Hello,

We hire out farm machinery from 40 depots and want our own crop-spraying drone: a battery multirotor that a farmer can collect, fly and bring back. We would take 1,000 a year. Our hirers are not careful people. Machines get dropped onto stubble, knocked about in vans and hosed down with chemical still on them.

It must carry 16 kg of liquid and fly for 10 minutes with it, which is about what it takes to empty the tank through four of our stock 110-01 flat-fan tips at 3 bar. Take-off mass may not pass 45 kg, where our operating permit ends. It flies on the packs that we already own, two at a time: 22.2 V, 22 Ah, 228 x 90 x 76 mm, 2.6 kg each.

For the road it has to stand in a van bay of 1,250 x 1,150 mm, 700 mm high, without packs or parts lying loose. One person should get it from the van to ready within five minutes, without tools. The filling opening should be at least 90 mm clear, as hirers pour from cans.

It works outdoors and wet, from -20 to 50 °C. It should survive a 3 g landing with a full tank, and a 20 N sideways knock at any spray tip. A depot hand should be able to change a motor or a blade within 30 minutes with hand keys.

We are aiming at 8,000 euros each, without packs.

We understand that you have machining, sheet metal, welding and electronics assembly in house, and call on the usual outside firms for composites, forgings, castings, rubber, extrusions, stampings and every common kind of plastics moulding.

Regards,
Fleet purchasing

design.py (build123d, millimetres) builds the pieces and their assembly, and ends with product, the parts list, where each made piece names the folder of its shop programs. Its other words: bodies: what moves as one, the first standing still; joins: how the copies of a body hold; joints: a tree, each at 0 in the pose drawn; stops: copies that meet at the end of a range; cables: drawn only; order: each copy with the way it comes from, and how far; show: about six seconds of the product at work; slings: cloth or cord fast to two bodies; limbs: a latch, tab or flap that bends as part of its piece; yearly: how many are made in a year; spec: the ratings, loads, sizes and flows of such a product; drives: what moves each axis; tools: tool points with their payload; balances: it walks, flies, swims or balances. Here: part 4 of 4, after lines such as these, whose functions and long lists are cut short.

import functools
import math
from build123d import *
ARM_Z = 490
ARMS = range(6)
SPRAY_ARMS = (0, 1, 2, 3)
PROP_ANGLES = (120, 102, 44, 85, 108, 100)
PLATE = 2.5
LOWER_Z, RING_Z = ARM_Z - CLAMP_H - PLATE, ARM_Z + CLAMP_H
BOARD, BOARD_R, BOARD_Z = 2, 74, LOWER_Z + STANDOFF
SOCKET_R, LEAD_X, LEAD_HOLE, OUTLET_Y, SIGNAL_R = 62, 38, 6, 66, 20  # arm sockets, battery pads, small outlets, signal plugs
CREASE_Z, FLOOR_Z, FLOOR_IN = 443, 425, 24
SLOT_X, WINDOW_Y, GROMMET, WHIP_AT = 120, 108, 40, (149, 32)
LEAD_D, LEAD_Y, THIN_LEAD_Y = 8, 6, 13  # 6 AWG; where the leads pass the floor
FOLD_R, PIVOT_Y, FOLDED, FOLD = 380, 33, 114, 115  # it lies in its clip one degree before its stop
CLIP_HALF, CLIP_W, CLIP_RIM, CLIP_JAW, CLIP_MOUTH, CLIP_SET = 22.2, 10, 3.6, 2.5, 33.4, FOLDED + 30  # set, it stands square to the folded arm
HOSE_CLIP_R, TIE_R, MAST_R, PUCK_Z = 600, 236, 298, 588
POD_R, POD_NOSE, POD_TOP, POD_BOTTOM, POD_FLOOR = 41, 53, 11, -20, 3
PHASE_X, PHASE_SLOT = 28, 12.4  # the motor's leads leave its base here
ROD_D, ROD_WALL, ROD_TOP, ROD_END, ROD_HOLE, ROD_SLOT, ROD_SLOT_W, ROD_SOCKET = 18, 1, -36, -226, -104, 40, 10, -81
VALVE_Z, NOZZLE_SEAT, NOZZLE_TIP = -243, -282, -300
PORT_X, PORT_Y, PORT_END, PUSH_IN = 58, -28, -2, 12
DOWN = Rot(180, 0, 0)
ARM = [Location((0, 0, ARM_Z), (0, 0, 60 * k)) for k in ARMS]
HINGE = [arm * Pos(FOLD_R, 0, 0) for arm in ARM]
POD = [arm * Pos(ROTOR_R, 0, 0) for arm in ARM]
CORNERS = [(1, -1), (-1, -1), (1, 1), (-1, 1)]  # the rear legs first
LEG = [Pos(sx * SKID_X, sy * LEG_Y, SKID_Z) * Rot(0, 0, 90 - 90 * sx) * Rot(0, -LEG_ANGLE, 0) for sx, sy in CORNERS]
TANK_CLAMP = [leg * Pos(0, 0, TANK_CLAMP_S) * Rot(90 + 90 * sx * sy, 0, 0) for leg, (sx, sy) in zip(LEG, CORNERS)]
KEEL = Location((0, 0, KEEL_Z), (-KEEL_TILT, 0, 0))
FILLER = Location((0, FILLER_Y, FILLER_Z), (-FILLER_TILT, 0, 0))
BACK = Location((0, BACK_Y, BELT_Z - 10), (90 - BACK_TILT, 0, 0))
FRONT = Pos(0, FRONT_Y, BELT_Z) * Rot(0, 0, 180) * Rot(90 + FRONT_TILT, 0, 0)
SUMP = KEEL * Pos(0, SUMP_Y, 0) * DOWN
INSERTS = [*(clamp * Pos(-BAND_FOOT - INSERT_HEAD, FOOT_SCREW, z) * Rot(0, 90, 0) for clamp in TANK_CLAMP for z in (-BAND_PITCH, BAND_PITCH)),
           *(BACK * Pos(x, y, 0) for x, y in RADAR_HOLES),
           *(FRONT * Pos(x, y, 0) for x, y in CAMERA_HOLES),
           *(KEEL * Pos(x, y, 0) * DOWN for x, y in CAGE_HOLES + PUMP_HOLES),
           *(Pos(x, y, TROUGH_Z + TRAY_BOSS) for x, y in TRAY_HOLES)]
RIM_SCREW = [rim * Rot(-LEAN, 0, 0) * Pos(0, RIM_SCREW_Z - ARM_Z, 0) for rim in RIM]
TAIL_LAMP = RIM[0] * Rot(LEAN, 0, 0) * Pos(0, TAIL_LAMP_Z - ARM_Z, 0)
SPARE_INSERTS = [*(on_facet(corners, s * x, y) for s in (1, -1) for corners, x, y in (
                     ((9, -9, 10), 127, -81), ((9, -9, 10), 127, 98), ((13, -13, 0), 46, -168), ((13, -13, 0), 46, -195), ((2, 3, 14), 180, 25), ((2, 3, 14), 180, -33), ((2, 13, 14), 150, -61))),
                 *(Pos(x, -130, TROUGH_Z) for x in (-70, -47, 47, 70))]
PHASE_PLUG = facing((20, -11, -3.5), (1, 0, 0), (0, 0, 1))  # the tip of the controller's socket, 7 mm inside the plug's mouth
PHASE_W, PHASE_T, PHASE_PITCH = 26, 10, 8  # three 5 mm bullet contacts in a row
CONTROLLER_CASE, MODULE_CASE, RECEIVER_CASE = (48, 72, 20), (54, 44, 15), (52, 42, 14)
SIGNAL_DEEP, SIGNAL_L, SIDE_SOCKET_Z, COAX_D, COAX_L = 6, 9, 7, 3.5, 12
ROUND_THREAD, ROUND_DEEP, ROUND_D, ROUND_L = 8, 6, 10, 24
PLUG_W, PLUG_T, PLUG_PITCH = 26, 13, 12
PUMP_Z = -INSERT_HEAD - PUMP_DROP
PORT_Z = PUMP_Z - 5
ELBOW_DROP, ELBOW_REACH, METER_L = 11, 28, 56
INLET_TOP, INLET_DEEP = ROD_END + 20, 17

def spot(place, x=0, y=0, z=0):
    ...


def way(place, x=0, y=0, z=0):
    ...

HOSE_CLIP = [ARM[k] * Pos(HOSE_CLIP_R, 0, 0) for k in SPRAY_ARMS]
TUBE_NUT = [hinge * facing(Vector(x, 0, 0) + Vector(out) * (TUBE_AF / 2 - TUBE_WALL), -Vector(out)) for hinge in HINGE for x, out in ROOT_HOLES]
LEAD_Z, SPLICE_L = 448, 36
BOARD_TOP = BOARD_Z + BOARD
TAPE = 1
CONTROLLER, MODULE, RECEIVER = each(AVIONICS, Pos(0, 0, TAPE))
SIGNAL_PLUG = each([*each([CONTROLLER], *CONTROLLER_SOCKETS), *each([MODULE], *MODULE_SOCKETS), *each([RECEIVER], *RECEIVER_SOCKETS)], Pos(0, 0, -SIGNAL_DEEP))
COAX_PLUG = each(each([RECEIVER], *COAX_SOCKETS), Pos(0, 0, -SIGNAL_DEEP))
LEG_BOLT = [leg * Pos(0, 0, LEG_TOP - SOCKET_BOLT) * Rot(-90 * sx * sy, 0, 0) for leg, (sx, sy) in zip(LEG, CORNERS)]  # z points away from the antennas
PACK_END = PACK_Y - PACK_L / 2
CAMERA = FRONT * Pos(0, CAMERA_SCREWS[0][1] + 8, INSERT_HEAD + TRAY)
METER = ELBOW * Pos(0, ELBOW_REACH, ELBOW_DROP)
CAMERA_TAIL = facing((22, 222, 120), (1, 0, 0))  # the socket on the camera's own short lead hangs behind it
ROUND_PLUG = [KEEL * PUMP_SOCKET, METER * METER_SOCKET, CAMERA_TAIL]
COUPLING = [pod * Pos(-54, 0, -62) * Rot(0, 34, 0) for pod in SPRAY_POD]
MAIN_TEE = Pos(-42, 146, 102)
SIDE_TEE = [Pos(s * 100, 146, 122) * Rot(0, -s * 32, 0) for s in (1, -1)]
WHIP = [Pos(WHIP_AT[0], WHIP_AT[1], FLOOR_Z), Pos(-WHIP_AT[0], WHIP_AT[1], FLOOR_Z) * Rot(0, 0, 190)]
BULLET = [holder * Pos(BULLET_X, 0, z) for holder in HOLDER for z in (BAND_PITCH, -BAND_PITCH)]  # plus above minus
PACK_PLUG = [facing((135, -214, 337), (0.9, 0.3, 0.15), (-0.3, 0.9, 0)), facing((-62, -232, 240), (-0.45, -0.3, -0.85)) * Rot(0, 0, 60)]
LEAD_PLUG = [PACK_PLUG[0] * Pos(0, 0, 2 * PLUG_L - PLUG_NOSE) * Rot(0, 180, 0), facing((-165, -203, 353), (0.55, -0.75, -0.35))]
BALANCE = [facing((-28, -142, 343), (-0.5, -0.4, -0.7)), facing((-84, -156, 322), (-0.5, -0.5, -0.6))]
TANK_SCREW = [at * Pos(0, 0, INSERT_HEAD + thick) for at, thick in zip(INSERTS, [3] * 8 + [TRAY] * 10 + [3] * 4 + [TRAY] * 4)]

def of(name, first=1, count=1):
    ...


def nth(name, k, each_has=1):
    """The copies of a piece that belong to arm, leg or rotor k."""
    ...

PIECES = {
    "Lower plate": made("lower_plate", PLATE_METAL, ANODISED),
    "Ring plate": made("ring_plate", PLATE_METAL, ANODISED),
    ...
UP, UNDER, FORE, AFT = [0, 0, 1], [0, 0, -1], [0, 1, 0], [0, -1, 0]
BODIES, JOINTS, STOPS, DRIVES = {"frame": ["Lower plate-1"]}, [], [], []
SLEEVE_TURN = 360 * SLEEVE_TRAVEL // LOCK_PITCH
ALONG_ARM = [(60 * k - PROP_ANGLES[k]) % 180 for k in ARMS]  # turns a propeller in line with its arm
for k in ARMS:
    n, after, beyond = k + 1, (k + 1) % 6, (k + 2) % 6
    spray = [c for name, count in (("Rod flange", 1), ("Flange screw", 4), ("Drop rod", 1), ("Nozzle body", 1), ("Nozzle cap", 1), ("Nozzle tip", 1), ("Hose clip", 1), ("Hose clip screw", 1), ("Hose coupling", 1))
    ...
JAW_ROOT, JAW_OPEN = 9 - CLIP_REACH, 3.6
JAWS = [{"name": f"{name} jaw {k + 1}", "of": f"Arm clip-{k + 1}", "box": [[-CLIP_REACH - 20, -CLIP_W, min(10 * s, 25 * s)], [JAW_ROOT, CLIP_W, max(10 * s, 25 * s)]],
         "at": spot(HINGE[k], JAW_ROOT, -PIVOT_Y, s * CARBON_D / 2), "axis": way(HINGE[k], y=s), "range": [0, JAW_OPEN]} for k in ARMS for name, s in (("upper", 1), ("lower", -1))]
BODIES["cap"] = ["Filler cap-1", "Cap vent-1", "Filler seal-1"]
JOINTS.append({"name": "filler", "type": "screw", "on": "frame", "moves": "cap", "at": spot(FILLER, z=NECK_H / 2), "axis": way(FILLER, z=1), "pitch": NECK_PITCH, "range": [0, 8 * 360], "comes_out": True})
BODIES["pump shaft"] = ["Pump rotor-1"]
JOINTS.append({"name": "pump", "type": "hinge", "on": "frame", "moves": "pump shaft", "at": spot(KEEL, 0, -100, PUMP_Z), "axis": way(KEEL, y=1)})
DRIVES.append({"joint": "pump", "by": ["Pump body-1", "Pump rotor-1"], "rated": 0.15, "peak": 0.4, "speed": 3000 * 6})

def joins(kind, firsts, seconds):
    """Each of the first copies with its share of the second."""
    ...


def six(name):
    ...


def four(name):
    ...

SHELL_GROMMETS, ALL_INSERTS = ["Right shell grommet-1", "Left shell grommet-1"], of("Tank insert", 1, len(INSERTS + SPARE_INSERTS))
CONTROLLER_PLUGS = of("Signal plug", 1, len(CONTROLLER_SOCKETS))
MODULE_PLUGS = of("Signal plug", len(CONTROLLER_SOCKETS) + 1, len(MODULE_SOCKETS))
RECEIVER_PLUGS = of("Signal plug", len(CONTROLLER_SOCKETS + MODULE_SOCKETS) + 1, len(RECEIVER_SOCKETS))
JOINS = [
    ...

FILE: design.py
    *joins("clamp", four("Leg socket"), four("Leg")), *(join for half in ("Outer tee half", "Inner tee half") for tubes in (four("Leg"), of("Skid", 1, 2) * 2) for join in joins("clamp", four(half), tubes)),
    *joins("press", four("Skid sleeve"), of("Skid", 1, 2)), *joins("press", four("Skid plug"), of("Skid", 1, 2)),
    *joins("clamp", four("Tank clamp"), four("Leg")), *joins("clamp", of("Lead holder", 1, 2), of("Leg", 1, 2)), *joins("snap", four("Bullet connector"), of("Lead holder", 1, 2)),
    ["Filler neck-1", "Tank-1", "weld"], ["Sump neck-1", "Tank-1", "weld"],  # hot-plate welds

    ["Cap vent-1", "Filler cap-1", "snap"], ["Filler seal-1", "Filler cap-1", "press"],
    ["Flow meter-1", "Outlet elbow-1", "press"],  # held by the elbow's toothed collet
    *joins("glue", four("Drop rod"), four("Rod flange")), *joins("clamp", four("Nozzle body"), four("Drop rod")), *joins("clamp", four("Hose clip"), four("Outer tube")),
    *joins("tie", four("Arm tie"), four("Inner tube")), *joins("tie", four("Leg tie"), of("Leg", 3, 2)),
    *[[strap, held, "tie"] for strap in of("Battery strap", 1, 2) for held in ("Battery tray-1", "Battery-1", "Battery-2")],
]


def cable(d, finish, *stops):
    """Stops are points on the frame, or (body, point); a third entry gives the direction there."""
    stops = [s if isinstance(s[0], str) else ("frame", s) for s in stops]
    points = [Vector(s[1]) for s in stops]
    legs = [(b - a).normalized() for a, b in zip(points, points[1:])]
    ways = [legs[0], *(a + b for a, b in zip(legs, legs[1:])), legs[-1]]
    return {"d": d, "finish": finish, "through": [[s[0], [round(v, 2) for v in p], [round(v, 3) for v in Vector(s[2] if len(s) > 2 else w).normalized()]] for s, p, w in zip(stops, points, ways)]}


def lead_pair(d, apart, *stops):
    """A red and a black lead side by side."""
    stops = [s if isinstance(s[0], str) else ("frame", s) for s in stops]
    return [cable(d, finish, *((body, Vector(at) + Vector(apart) * side, *heading) for body, at, *heading in stops)) for finish, side in ((RED, 0.5), (DARK, -0.5))]


def braid(d, *stops):
    """A braided sleeve against chafing, on a lead of that diameter."""
    return cable(d + 1, "black fabric", *stops)


def sleeved(d, finish, *stops):
    return [cable(d, finish, *stops), braid(d, *stops)]


def out_of(fitting, x=0, y=0, body="frame"):
    """The first two stops of a hose that is pushed home into that arm of a fitting."""
    return [(body, spot(fitting, x * reach, y * reach), way(fitting, x, y)) for reach in (8, 22)]


def into(fitting, x=0, y=0, body="frame"):
    return [(body, at, [-v for v in out]) for body, at, out in reversed(out_of(fitting, x, y, body))]


def leaving(plug, length):
    """The stop at the back of a plug, for a lead that starts there."""
    return "frame", spot(plug, z=length), way(plug, z=1)


def entering(plug, length):
    return "frame", spot(plug, z=length), way(plug, z=-1)


def on_leg(i, x, y, s):
    """Beside leg i: x outboard, y forward, s up from the skid."""
    return spot(LEG[i], x, y * CORNERS[i][0], s)


# Rails and what hangs on them
#   44.4 V, 120 A hovering, 220 A at the drives' rated torque, 360 A for seconds: both packs, by their 150 A plugs and 8 AWG tails to the bullet connectors on the rear legs,
#     and on by 6 AWG silicone leads (200 C): the right plus and the left minus to the power board, the other two to the series splice. As on all such aircraft, no fuse can cut the rotors.
#     Plugs and tails hang in the rotors' wash, and carry more than 150 A only for the seconds of a climb or a gust
#   44.4 V, 37 A rated and 60 A peak each: board to each motor controller, by an XT60 plug and a 12 AWG pair in the arm, sleeved at the fold; three 12 AWG phase leads (37 A rated, 68 A peak) by an 80 A plug to the motor
#   12 V, 0.1 A: each motor controller's lamp output to its pod lamp
#   44.4 V, 2 A: front outlet to the pump's own driver; rear outlet to the power module; each has a 4 A fuse on the board
#   5 V, 3 A: power module to the flight controller, and from there to the satellite antenna, flow meter and tail lamp
#   12 V, 1.5 A: power module to the receiver, and from there to the camera; two coaxial leads to the whips
#   Plugs: each pod's own leads end at the board and the flight controller; the leads of pump, flow meter and camera have a keyed plug inside the body and an M8 plug under the tank;
#     those of the satellite antenna, tail lamp, whips and power module are their own, and end in plugs inside
#   Signals: flight controller to each motor controller through the arm, and to the pump in its cable. The pilot disarms by radio; there is no stop button.
RED, DARK, GREY, HOSE = "#c0222a rubber", "black rubber", "grey rubber", "#dfe2e4 plastic"
PLUG_TOP, CONTROLLER_TOP = BOARD_TOP + 21, BOARD_TOP + TAPE + 20
CABLES = []
for k in ARMS:
    arm, out = f"arm {k + 1}", way(ARM[k], 1)
    for d, finish, y, z, start, phase in ((4, RED, -3.6, 2, SOCKET_R, 16), (4, DARK, 3.6, 2, SOCKET_R, -16), (2, GREY, 0, -3, SIGNAL_R, -44)):
        top = (PLUG_TOP if d > 2 else CONTROLLER_TOP + 3) - ARM_Z
        rise = [("frame", spot(ARM[k], 77, y, 17), out)] if d > 2 else [("frame", spot(ARM[k], 31, 2, 15), way(ARM[k], 1, 0.3)), spot(ARM[k], 62, 12, 12)]
        coil = [ARM[k] * Pos(125 + 23 * i, 0, 0) * Rot(phase + 90 * i, 0, 0) for i in range(9)]  # two loose turns pay out 60 mm at the fold
        CABLES.append(cable(d, finish, ("frame", spot(ARM[k], start, y, top), UP), *rise, *(("frame", spot(at, z=13), way(at, 23, -20)) for at in coil), ("frame", spot(HINGE[k], -15, y, z), out),
                            (arm, spot(HINGE[k], 75, y, z), out), (arm, spot(POD[k], -60, y, z), out), (arm, spot(POD[k], -26, y, z), out)))
    CABLES.append(cable(13, "black fabric", ("frame", spot(HINGE[k], -15), out), (arm, spot(HINGE[k], 75), out)))  # braided sleeve
    for lane in (-1, 0, 1):  # the phase leads lie in a loop of 100 mm, so that they are plugged while the pod is open
        loop = [(25 + 3.6 * lane, 13, 1.5), (6, 25 + 3.6 * lane, -2), (-14 - 3.6 * lane, 8, -3.5), (-4 - 2 * lane, -9 - 6.5 * lane, -3.5)]
        CABLES.append(cable(3.2, DARK, (arm, spot(POD[k], PHASE_X + 3.4 * lane, 0, POD_TOP), UNDER), *((arm, spot(POD[k], *at)) for at in loop), (arm, spot(POD[k] * PHASE_PLUG, 0, PHASE_PITCH * lane, -8), out)))
    CABLES += lead_pair(1.5, way(POD[k], y=4), (arm, spot(POD[k], 32, 0, -6)), (arm, spot(POD[k], POD_NOSE - 8, 0, -6)))

for i, s in enumerate((1, -1)):
    for finish, pole, bullet in ((RED, 1, BULLET[2 * i]), (DARK, -1, BULLET[2 * i + 1])):
        fore, aft = Vector(spot(bullet)) + Vector(0, 28, 0), Vector(spot(bullet)) - Vector(0, 28, 0)
        y = -pole * LEAD_Y
        inside = [("frame", (s * LEAD_X, y, BOARD_Z), UNDER), ("frame", (s * (LEAD_X + 24), y, LEAD_Z - 1), (s, 0, 0))] if pole == s else [("frame", (s * 2, 0, LEAD_Z), (s, 0, 0)), ("frame", (s * SPLICE_L / 2, 0, LEAD_Z), (s, 0, 0)), (s * 50, y, LEAD_Z)]
        inside.append(("frame", (s * (SLOT_X - 24), y, LEAD_Z + 2), (s, 0, 0)))
        below = [("frame", (s * SLOT_X, y, FLOOR_Z - 2), UNDER), (fore.X - s * 30, y - 6, fore.Z + 15), ("frame", fore, AFT)]
        CABLES.append(cable(LEAD_D, finish, *inside, ("frame", (s * SLOT_X, y, FLOOR_Z + 1), UNDER), *below))
        CABLES += [braid(LEAD_D, *inside[1:]), braid(LEAD_D, *below)]  # none in the shell's grommet, where a braid would draw water in
        middle = ((-192, -158, aft.Z - 3),) if i else ((aft.X + 14, -138, aft.Z - 4), ("frame", (218, -170, 354 + pole * 5), AFT))
        CABLES += sleeved(6, finish, ("frame", aft, AFT), *middle, ("frame", spot(LEAD_PLUG[i], 0, pole * PLUG_PITCH / 2), way(LEAD_PLUG[i], z=1)))
        if i:
            lead = [("frame", (-16, PACK_END - 2, 330 + pole * 5), AFT), (-24 + pole * 4, -172, 318 + pole * 3), (-42 + pole * 4, -212, 282)]
        else:
            lead = [("frame", (76, PACK_END - 2, 330 + pole * 5), AFT), (78, -175, 331 + pole * 5), (100, -217, 333 + pole * 5)]
        CABLES += sleeved(6, finish, *lead, ("frame", spot(PACK_PLUG[i], 0, pole * PLUG_PITCH / 2), way(PACK_PLUG[i], z=1)))
    CABLES.append(cable(3, RED, ("frame", ((16, -74)[i], PACK_END - 2, (352, 344)[i]), AFT), ("frame", spot(BALANCE[i]), way(BALANCE[i], z=1))))


def from_slot(s, across, lane, x, y):
    """In by the shell's side grommet, forward under the lower plate and up through its front grommet."""
    return [("frame", (s * (SLOT_X + across), THIN_LEAD_Y, FLOOR_Z + 1), UP), (s * (SLOT_X + across - 14), 28, 440 + lane / 2), (s * 62, 68 + lane, 438 + lane), (s * (x + 16), WINDOW_Y + y - 8, 444 + lane / 2),
            ("frame", (s * x, WINDOW_Y + y, LOWER_Z + PLATE), UP)]


TO_PUMP, TO_METER, TO_SATELLITE, TO_LAMP, CONTROLLER_SUPPLY, CONTROLLER_LINK, MODULE_5V, MODULE_12V, RECEIVER_SUPPLY, RECEIVER_LINK, TO_CAMERA = SIGNAL_PLUG[len(ARMS):]
PUMP_RUN = [leaving(ROUND_PLUG[0], ROUND_L), spot(KEEL, 84, -57, PUMP_Z - 10), (150, -66, 148), (210, -52, 205), on_leg(0, -2, 30, 255), on_leg(0, -4, 60, 345),
            *from_slot(1, -8, 0, 0, -11), (6, 88, 510)]
CABLES += [
    cable(4, DARK, *PUMP_RUN, ("frame", (0, OUTLET_Y, PLUG_TOP), UNDER)),  # pump
    cable(1.5, GREY, *PUMP_RUN, (7, 76, 515), (3, 40, 514), entering(TO_PUMP, SIGNAL_L)),  # its speed signal, in the same sheath as far as the board
    cable(2, GREY, leaving(ROUND_PLUG[1], ROUND_L), (-32, 18, 96), (-90, 28, 114), (-180, 36, 172), (-211, 40, 215), on_leg(3, -4, -32, 260), on_leg(3, -14, -56, 380), *from_slot(-1, 0, 0, 6, -7),
          (-14, 70, 508), (-9, 42, 510), entering(TO_METER, SIGNAL_L)),  # flow meter
    cable(3, DARK, ("frame", spot(CAMERA, -12, -21, 10), way(CAMERA, z=-1)), (-8, 238, 130), (-19, 229, 123), entering(CAMERA_TAIL * DOWN, ROUND_L)),  # the camera's own lead
    cable(3, DARK, leaving(CAMERA_TAIL, ROUND_L), (130, 222, 156), (200, 150, 196), on_leg(2, 14, 22, 232), on_leg(2, 14, 20, 330), on_leg(2, 20, -10, 385), *from_slot(1, 0, 5, 4, 6),
          (12, 88, 506), (24, 44, 514), ("frame", (22, 4, 526), UP), entering(TO_CAMERA, SIGNAL_L)),  # camera
    cable(3, DARK, ("frame", (MAST_R, 34, PUCK_Z + 4), (0, 1, -0.5)), (MAST_R, 36, 565), (MAST_R - 2, 14, 535), (MAST_R - 6, 27, 500), (MAST_R - 20, 18, 464), (205, 14, 458), (178, 14, 418), (148, 13, 406), *from_slot(1, 8, 9, 7, -5),
          (12, 70, 514), (9, 42, 510), entering(TO_SATELLITE, SIGNAL_L)),  # satellite antenna
    *lead_pair(1.5, (2, 0, 0), ("frame", spot(TAIL_LAMP, z=-6), FORE), (0, -130, 480), (-14, -70, 506), (-6, -40, 507), entering(TO_LAMP, SIGNAL_L)),  # tail lamp
    *lead_pair(2.5, (4, 0, 0), ("frame", (0, -OUTLET_Y, PLUG_TOP), UP), (0, -45, 514), (2, -8, 520), (3, -5, 536), ("frame", spot(MODULE, 3, MODULE_CASE[1] / 2, SIDE_SOCKET_Z), AFT)),  # power module
    *lead_pair(2, (2.5, 0, 0), leaving(MODULE_5V, SIGNAL_L), (13, -6, 532), entering(CONTROLLER_SUPPLY, SIGNAL_L)),  # flight controller
    *lead_pair(2, (2.5, 0, 0), leaving(MODULE_12V, SIGNAL_L), entering(RECEIVER_SUPPLY, SIGNAL_L)),  # receiver
    cable(2, GREY, leaving(RECEIVER_LINK, SIGNAL_L), (-17, 7, 532), entering(CONTROLLER_LINK, SIGNAL_L)),
    *(cable(2, DARK, ("frame", spot(whip, z=6), UP), (s * 135, 38, 444), (s * 95, 42, 452), (s * 60, 76, 452), (s * 26, 102, 451), ("frame", (s * 12, WINDOW_Y, LOWER_Z + PLATE), UP), (s * 18, 90, 496), (s * 36, 48, 508), (s * 46, 18, 520), (s * 46, 18, 534), (s * 45, 36, 538), entering(plug, COAX_L))
      for s, whip, plug in zip((1, -1), WHIP, COAX_PLUG)),
    # Hoses: sump, flow meter, pump, three tees, front legs, arms, rods; the tees and couplings hang in them
    cable(12, HOSE, *(("frame", spot(METER, y=METER_L - deep), way(METER, y=1)) for deep in (PUSH_IN, 0)), *(("frame", spot(KEEL, PORT_X, PORT_END - deep, PORT_Z), way(KEEL, y=-1)) for deep in (0, PUSH_IN))),
    cable(8, HOSE, *(("frame", spot(KEEL, -PORT_X, PORT_END - deep, PORT_Z), way(KEEL, y=1)) for deep in (PUSH_IN, 0)), (-54, 64, 90), *into(MAIN_TEE, y=-1)),
]
for i, s in enumerate((1, -1)):
    CABLES.append(cable(8, HOSE, *out_of(MAIN_TEE, s), *into(SIDE_TEE[i], -s)))
    for k, lane, start in (((1, 2)[i], 4.4, out_of(SIDE_TEE[i], s)), ((0, 3)[i], -4.4, out_of(SIDE_TEE[i], y=-1))):
        arm, out = f"arm {k + 1}", way(ARM[k], 1)
        belly = [(s * 176, 124, 172), on_leg(2 + i, 6, 26, 214)] if lane > 0 else [(s * 128, 96, 146), (s * 184, 100, 182), on_leg(2 + i, -3, 22, 216)]
        turn = [(s * 134, 118, 420), spot(ARM[k], 196, -14 * s, -44)] if lane > 0 else [(s * 152, 91, 422), (s * 178, 66, 438), (s * 202, 18, 455)]
        CABLES.append(cable(8, HOSE, *start, *belly, *(("frame", on_leg(2 + i, lane, 16, up), way(LEG[2 + i], z=1)) for up in (284, 398)), *turn, ("frame", spot(ARM[k], TIE_R, 0, -27), out),
                            ("frame", spot(ARM[k], 330, 6, -52 if k == 0 else -40)), (arm, spot(ARM[k], 450, 0, -90 if k == 0 else -44)), (arm, spot(HOSE_CLIP[k], 0, -12, -22.5), out), (arm, spot(ARM[k], 680, -6, -29)),
                            *into(COUPLING[k], -1, body=arm)))
        CABLES.append(cable(8, HOSE, *out_of(COUPLING[k], 1, body=arm), (arm, spot(POD[k], -9, 0, ROD_HOLE - 2), way(POD[k], 1, 0, -2)), (arm, spot(POD[k], 0, 0, -140), UNDER), (arm, spot(POD[k], 0, 0, INLET_TOP - INLET_DEEP), UNDER)))


def put(copies, out=None, travel=40, **more):
    return {"put": [copies] if isinstance(copies, str) else copies, **({"from": out, "travel": travel} if out else {}), **more}


def inner_arm(k):
    out, back, screws = way(ARM[k], 1), way(ARM[k], -1), [f"Root screw-{6 * k + i}" for i in range(6)]
    nuts = [put(nth("Tube nut", k, 6)[i:i + 2], path=[way(TUBE_NUT[6 * k + i], z=4), way(ARM[k], 80)]) for i in (0, 2, 4)]  # pressed on a horn anvil
    return [{"group": f"inner arm {k + 1}", "steps": [
        put(nth("Inner tube", k)), *nuts, put(nth("Arm collar", k), back, 110), put(nth("Hinge root", k), out, 90),
        put(screws[k == 0:2], UP, 15), put(screws[2:4], way(ARM[k], y=1), 15), put(screws[4:], way(ARM[k], y=-1), 15), put(nth("Blanking plug", k), UP, 15)]},
        put(f"@inner arm {k + 1}", UP, 70)]


def motor(k):
    outer, inner = nth("Bearing outer ring", k, 2), nth("Bearing inner ring", k, 2)
    # The upper bearing is pressed on the shaft by its inner ring; then the shaft is pressed through the lower one, whose inner ring stands on the anvil: no press force passes the balls
    return [{"group": f"motor {k + 1}", "steps": [
        put(nth("Motor stator", k)), put([outer[0], inner[0]], UNDER, 15),
        {"group": f"bell {k + 1}", "steps": [put(nth("Motor bell", k)), put([outer[1], inner[1]], UNDER, 40)]}, put(f"@bell {k + 1}", UP, 45), put(nth("Shaft shim", k), UNDER, 15),
        put(nth("Shaft clip", k), way(POD[k], y=-1), 60), put(nth("Pod top", k), UNDER, 30), put(nth("Motor screw", k, 4), UNDER, 20)]},
        # The motor's plug has gone through the top's keyhole; it is mated while the two halves lie side by side, and the controller's leads are drawn through the arm by their plugs
        {"group": f"controller {k + 1}", "steps": [put(nth("Pod bottom", k)), put(nth("Motor controller", k), UP, 30), put(nth("Pod lamp", k), UP, 30), put(nth("Pod gasket", k), UP, 30), put(nth("Gasket limiter", k, 2), UP, 30),
                                                   put(nth("Motor plug", k), path=[way(POD[k], -8), [0, 0, 30]])]},
        put(f"@motor {k + 1}", UP, 60), put(f"@controller {k + 1}", UNDER, 50), put(nth("Pod screw", k, 6), UNDER, 30)]


def outer_arm(k):
    out = way(ARM[k], 1)
    return [{"group": f"outer arm {k + 1}", "steps": [put(nth("Hinge knuckle", k)), put(nth("Sleeve ring", k), out, 30), put(nth("Outer tube", k), out, 70), put(nth("Tube pin", k, 2), way(ARM[k], y=1), 15)]},
            put(f"@outer arm {k + 1}", way(ARM[k], y=1), 70), put(nth("Pivot screw", k), UP, 75), put(nth("Pivot nut", k), UNDER, 20),
            put(nth("Arm clip", k), way(ARM[k], y=-1), 30), put(nth("Clip washer", k), way(ARM[k], y=-1), 30), put(nth("Clip bolt", k), UP, 75), put(nth("Clip nut", k), UNDER, 20),
            put(nth("Lock sleeve", k), out, 400),
            *([put(nth("Hose clip", k), out, 200), put(nth("Hose clip screw", k), way(ARM[k], y=1), 20)] if k in SPRAY_ARMS else [])]


def leg_steps(i):
    down, side, outboard = way(LEG[i], z=-1), way(LEG[i], y=1), way(LEG[i], 1)
    flip = lambda v: [-c for c in v]
    steps = [put(nth("Leg", i), down, 60), put(nth("Leg screw", i), flip(side), 25), put(nth("Leg nut", i), side, 15),
             put(nth("Leg bolt", i), way(LEG_BOLT[i], z=1), 40), put(nth("Leg bolt nut", i), way(LEG_BOLT[i], z=-1), 15)]
    if i < 2:
        steps += [put(nth("Lead holder", i), down, 360), put(f"Band screw-{9 + i}", side, 20), put(f"Band nut-{9 + i}", flip(side), 15), put(nth("Bullet connector", i, 2), flip(side), 40)]
    across = way(TANK_CLAMP[i], y=1)
    return steps + [put(nth("Tank clamp", i), down, 260), put(nth("Band screw", i, 2), across, 20), put(nth("Band nut", i, 2), flip(across), 15)]


def tee_steps(i):
    outboard, inboard = way(LEG[i], 1), way(LEG[i], -1)
    return [put(nth("Outer tee half", i), outboard, 25), put(nth("Inner tee half", i), inboard, 25), put(nth("Tee screw", i, 3), outboard, 25)]


def on_tank(name, first, count, travel=20):
    return put(of(name, first + 1, count), way(TANK_SCREW[first], z=1), travel)


ORDER = [
    put("Lower plate-1"), put(four("Standoff"), UNDER, 20), put(four("Shell nut"), UP, 10), put(of("Grommet", 1, 3), UP, 10),
    put(of("Lower clamp half", 1, 12), UP), put(of("Plate screw", 1, 24), UNDER, 20), put("Series splice-1", UNDER),
    {"group": "lower shell", "steps": [put("Lower shell-1"), put("Port cover-1", UNDER, 10), put("Tail lamp-1", way(TAIL_LAMP, z=1), 20), put(["Control antenna-1", "Video antenna-1"], UNDER, 20), put(of("Antenna nut", 1, 2), UP, 80)]},
    {"group": "board", "steps": [put("Power board-1"), put(six("Arm socket") + of("Outlet socket", 1, 2), UP, 20)]},
    put("@board", UP), put(four("Standoff screw"), UP, 25), put("Foam tape-1", UP), put("Flight controller-1", UP),
    # The finished leads are laid under the plate now, their plugs up through its open grommets and out through the shell's two open holes; the split grommets then shut these
    put("@lower shell", UNDER, 120), put(four("Shell screw"), UNDER, 50), put(SHELL_GROMMETS, UNDER, 10),
    *(step for k in ARMS for step in inner_arm(k)), put(of("Upper clamp half", 1, 12), UP), put(of("Clamp screw", 1, 24), UP), put(four("Leg brace"), UP, 70),
    {"group": "ring plate", "steps": [put("Ring plate-1"), put(of("Standoff", 5, 4), UNDER, 20)]}, put("@ring plate", UP), put(of("Plate screw", 25, 24), UP, 20),
    *(step for i in range(4) for step in (put(nth("Leg socket", i), UNDER, 60), put(nth("Socket screw", i, 4), UP, 75))),
    *(step for i in range(4) for step in leg_steps(i)),
    put(of("Skid", 1, 2), UNDER), *(step for i in range(4) for step in tee_steps(i)),
    *(put([f"{name}-{first}", f"{name}-{first + 2}"], out, travel) for name, travel in (("Skid plug", 25), ("Skid sleeve", 220)) for first, out in ((1, FORE), (2, AFT))),
    {"group": "tank", "steps": [
        put("Tank-1"), *(put(copy, way(at, z=1), 15) for copy, at in zip(ALL_INSERTS, INSERTS + SPARE_INSERTS)), put("Filler neck-1", way(FILLER, z=1)), put("Sump neck-1", way(SUMP, z=1)),
        put("Strainer-1", way(SUMP, z=1)), put("Sump cap-1", way(SUMP, z=1)), put("Outlet elbow-1", way(SUMP, z=1)), put("Flow meter-1", way(METER, y=1), 20),
        put(["Pump body-1", "Pump rotor-1"], way(SUMP, z=1), 90), on_tank("Tank screw", 18, 4, 80), put("Pump cage-1", way(KEEL, y=-1), 120), on_tank("Tank screw", 14, 4, 20),
        {"group": "tray", "steps": [put("Battery tray-1"), put(of("Battery pad", 1, 2), UP), put(of("Battery strap", 1, 2), in_place="threaded")]},
        put("@tray", UP, 70), on_tank("Tank screw", 22, 4), put("Radar plate-1", way(BACK, z=1)), on_tank("Tank screw", 8, 4),
        {"group": "camera", "steps": [put("Camera plate-1"), put(["Camera-1", *of("Camera lamp", 1, 2)], way(FRONT, z=1)), put(of("Camera screw", 1, 2), way(FRONT, z=-1), 20)]},
        put("@camera", way(FRONT, z=1), 120), on_tank("Tank screw", 12, 2),
        {"group": "cap", "steps": [put("Filler cap-1"), put("Filler seal-1", way(FILLER, z=-1)), put("Cap vent-1", way(FILLER, z=1), 20)]},
        put("@cap", way(FILLER, z=1), 50), put("Cap tether-1", in_place="threaded")]},  # the tether's ring goes on before the cap, its strap after
    put("@tank", FORE, 450), *(on_tank("Tank screw", 2 * i, 2) for i in range(4)),  # the clamps slide on the splayed legs to the tank's width, and are pinched last
    *(step for k in ARMS for step in outer_arm(k)),
    *(step for k in ARMS for step in motor(k)),
    put(four("Rod flange"), UNDER), put(of("Flange screw", 1, 16), UNDER, 20), put(four("Drop rod"), UNDER, 60), put(four("Nozzle body"), UNDER), put(four("Nozzle tip"), UNDER), put(four("Nozzle cap"), UNDER),
    put(of("Hose tee", 1, 3), UNDER, 30), put(four("Hose coupling"), UNDER, 30), put(four("Arm tie") + four("Leg tie"), in_place="tied"),
    {"group": "mast", "steps": [put("Antenna mast-1"), put("Satellite antenna-1", UP), put(of("Antenna screw", 1, 2), UNDER, 20)]},
    put("Mast foot-1", UP), put("Mast screw-1", UP, 20), put("@mast", UP, 20), put("Mast cross screw-1", AFT, 20),
    # All that has a lead is now in its place: plug in under the tank, then through the ring plate's opening, then on the deck, and close the canopy
    put("Camera socket-1", UNDER, 30), *(put(f"Harness plug-{i + 1}", way(at, z=1), 10) for i, at in enumerate(ROUND_PLUG)),
    put(six("Arm plug") + of("Outlet plug", 1, 2) + CONTROLLER_PLUGS, UP, 12),
    {"group": "deck", "steps": [put("Deck-1"), put(of("Foam tape", 2, 2), UP), put(["Power module-1", "Receiver-1"], UP)]}, put("@deck", UP), put(of("Standoff screw", 5, 4), UP, 25),
    put(MODULE_PLUGS, FORE, 10), put(RECEIVER_PLUGS, AFT, 10), *(put(f"Antenna plug-{i + 1}", way(at, z=1), 10) for i, at in enumerate(COAX_PLUG)),
    put("Canopy-1", UP, 110), *(put(f"Canopy screw-{i + 1}", way(at, z=1), 15) for i, at in enumerate(RIM_SCREW)),
    *(step for k in ARMS for step in ({"group": f"yoke {k + 1}", "steps": [put(nth("Hub yoke", k)), put(nth("Blade pin", k, 2), UNDER, 25)]}, put(f"@yoke {k + 1}", UP), put(nth("Hub screw", k, 4), UP))),
    put(of("Blade washer", 1, 12), UP), put(six("Clockwise blade") + six("Anticlockwise blade"), UP), put(of("Blade washer", 13, 12), UP), put(of("Blade wave washer", 1, 12), UP), put(six("Hub plate"), UP),
    put(of("Post screw", 1, 12), UP), put(of("Blade screw", 1, 12), UP),
    put(of("Battery", 1, 2), AFT, 400),  # into the slack straps, which are then drawn tight
    put(of("Battery plug", 1, 2) + of("Balance plug", 1, 2) + ["Lead plug-2"], AFT, 60), put("Lead plug-1", way(PACK_PLUG[0], z=1), 20),
]

STOWED = [(ALONG_ARM[k] + 90) % 180 for k in ARMS]
INWARD = [1 if math.sin(math.radians(60 * k + 180 - PROP_ANGLES[k] - STOWED[k])) > 0 else -1 for k in ARMS]
SHOW = [
    {"move": {**{f"rotor {k + 1}": STOWED[k] + (1440 if k % 2 else -1440) for k in ARMS}, "pump": 1440}, "seconds": 3.5, "steady": True},
    {"move": {**{f"lock {k + 1}": SLEEVE_TURN for k in ARMS}, **{f"blade {k + 1}{side}": turn * INWARD[k] for k in ARMS for side, turn in (("a", 82), ("b", -82))},
              **{f"clip {k + 1}": CLIP_SET for k in ARMS}}, "seconds": 1.2},
    {"move": {f"fold {k + 1}": FOLDED - 7 for k in ARMS}, "seconds": 1.5},
    {"move": {**{f"fold {k + 1}": FOLDED - 4.5 for k in ARMS}, **{jaw["name"]: JAW_OPEN for jaw in JAWS}}, "seconds": 0.1},
    {"move": {f"fold {k + 1}": FOLDED for k in ARMS}, "seconds": 0.2},
    {"move": {jaw["name"]: 0 for jaw in JAWS}, "seconds": 0.1},
]

product = {
    "name": "Six-rotor folding crop spraying drone",
    "yearly": 1000,
    "pieces": PIECES,
    "bodies": BODIES,
    "joins": JOINS,
    "joints": JOINTS,
    "stops": STOPS,
    "slings": [["Cap tether-1", "frame", "cap"]],
    "limbs": JAWS,
    "drives": DRIVES,
    "tools": [{"on": "Tank-1", "at": [0, 20, 230], "payload_kg": 16}],
    "balances": True,
    "cables": CABLES,
    "order": ORDER,
    "show": SHOW,
    # The mass is an estimate: 15.5 kg empty, and two packs of 2.6 kg
    "spec": {"grams": 20700, "volts": 44.4, "watts": 5300, "run_hours": 0.17, "rpm": 4400, "use": "vehicle, outdoor, wet", "celsius": [-20, 50],
             "flows": [{"of": "water", "bar": 0.03, "in": spot(SUMP, z=2), "out": spot(METER, y=METER_L - 2), "bore": 6},
                       {"of": "water", "bar": 3, "in": spot(KEEL, PORT_X, PORT_END - 2, PORT_Z), "out": spot(KEEL, -PORT_X, PORT_END - 2, PORT_Z), "bore": 5},
                       {"of": "water", "bar": 3, "in": spot(POD[0], z=INLET_TOP - 2), "out": spot(POD[0], z=NOZZLE_TIP + 1), "bore": 0.8}]},
}
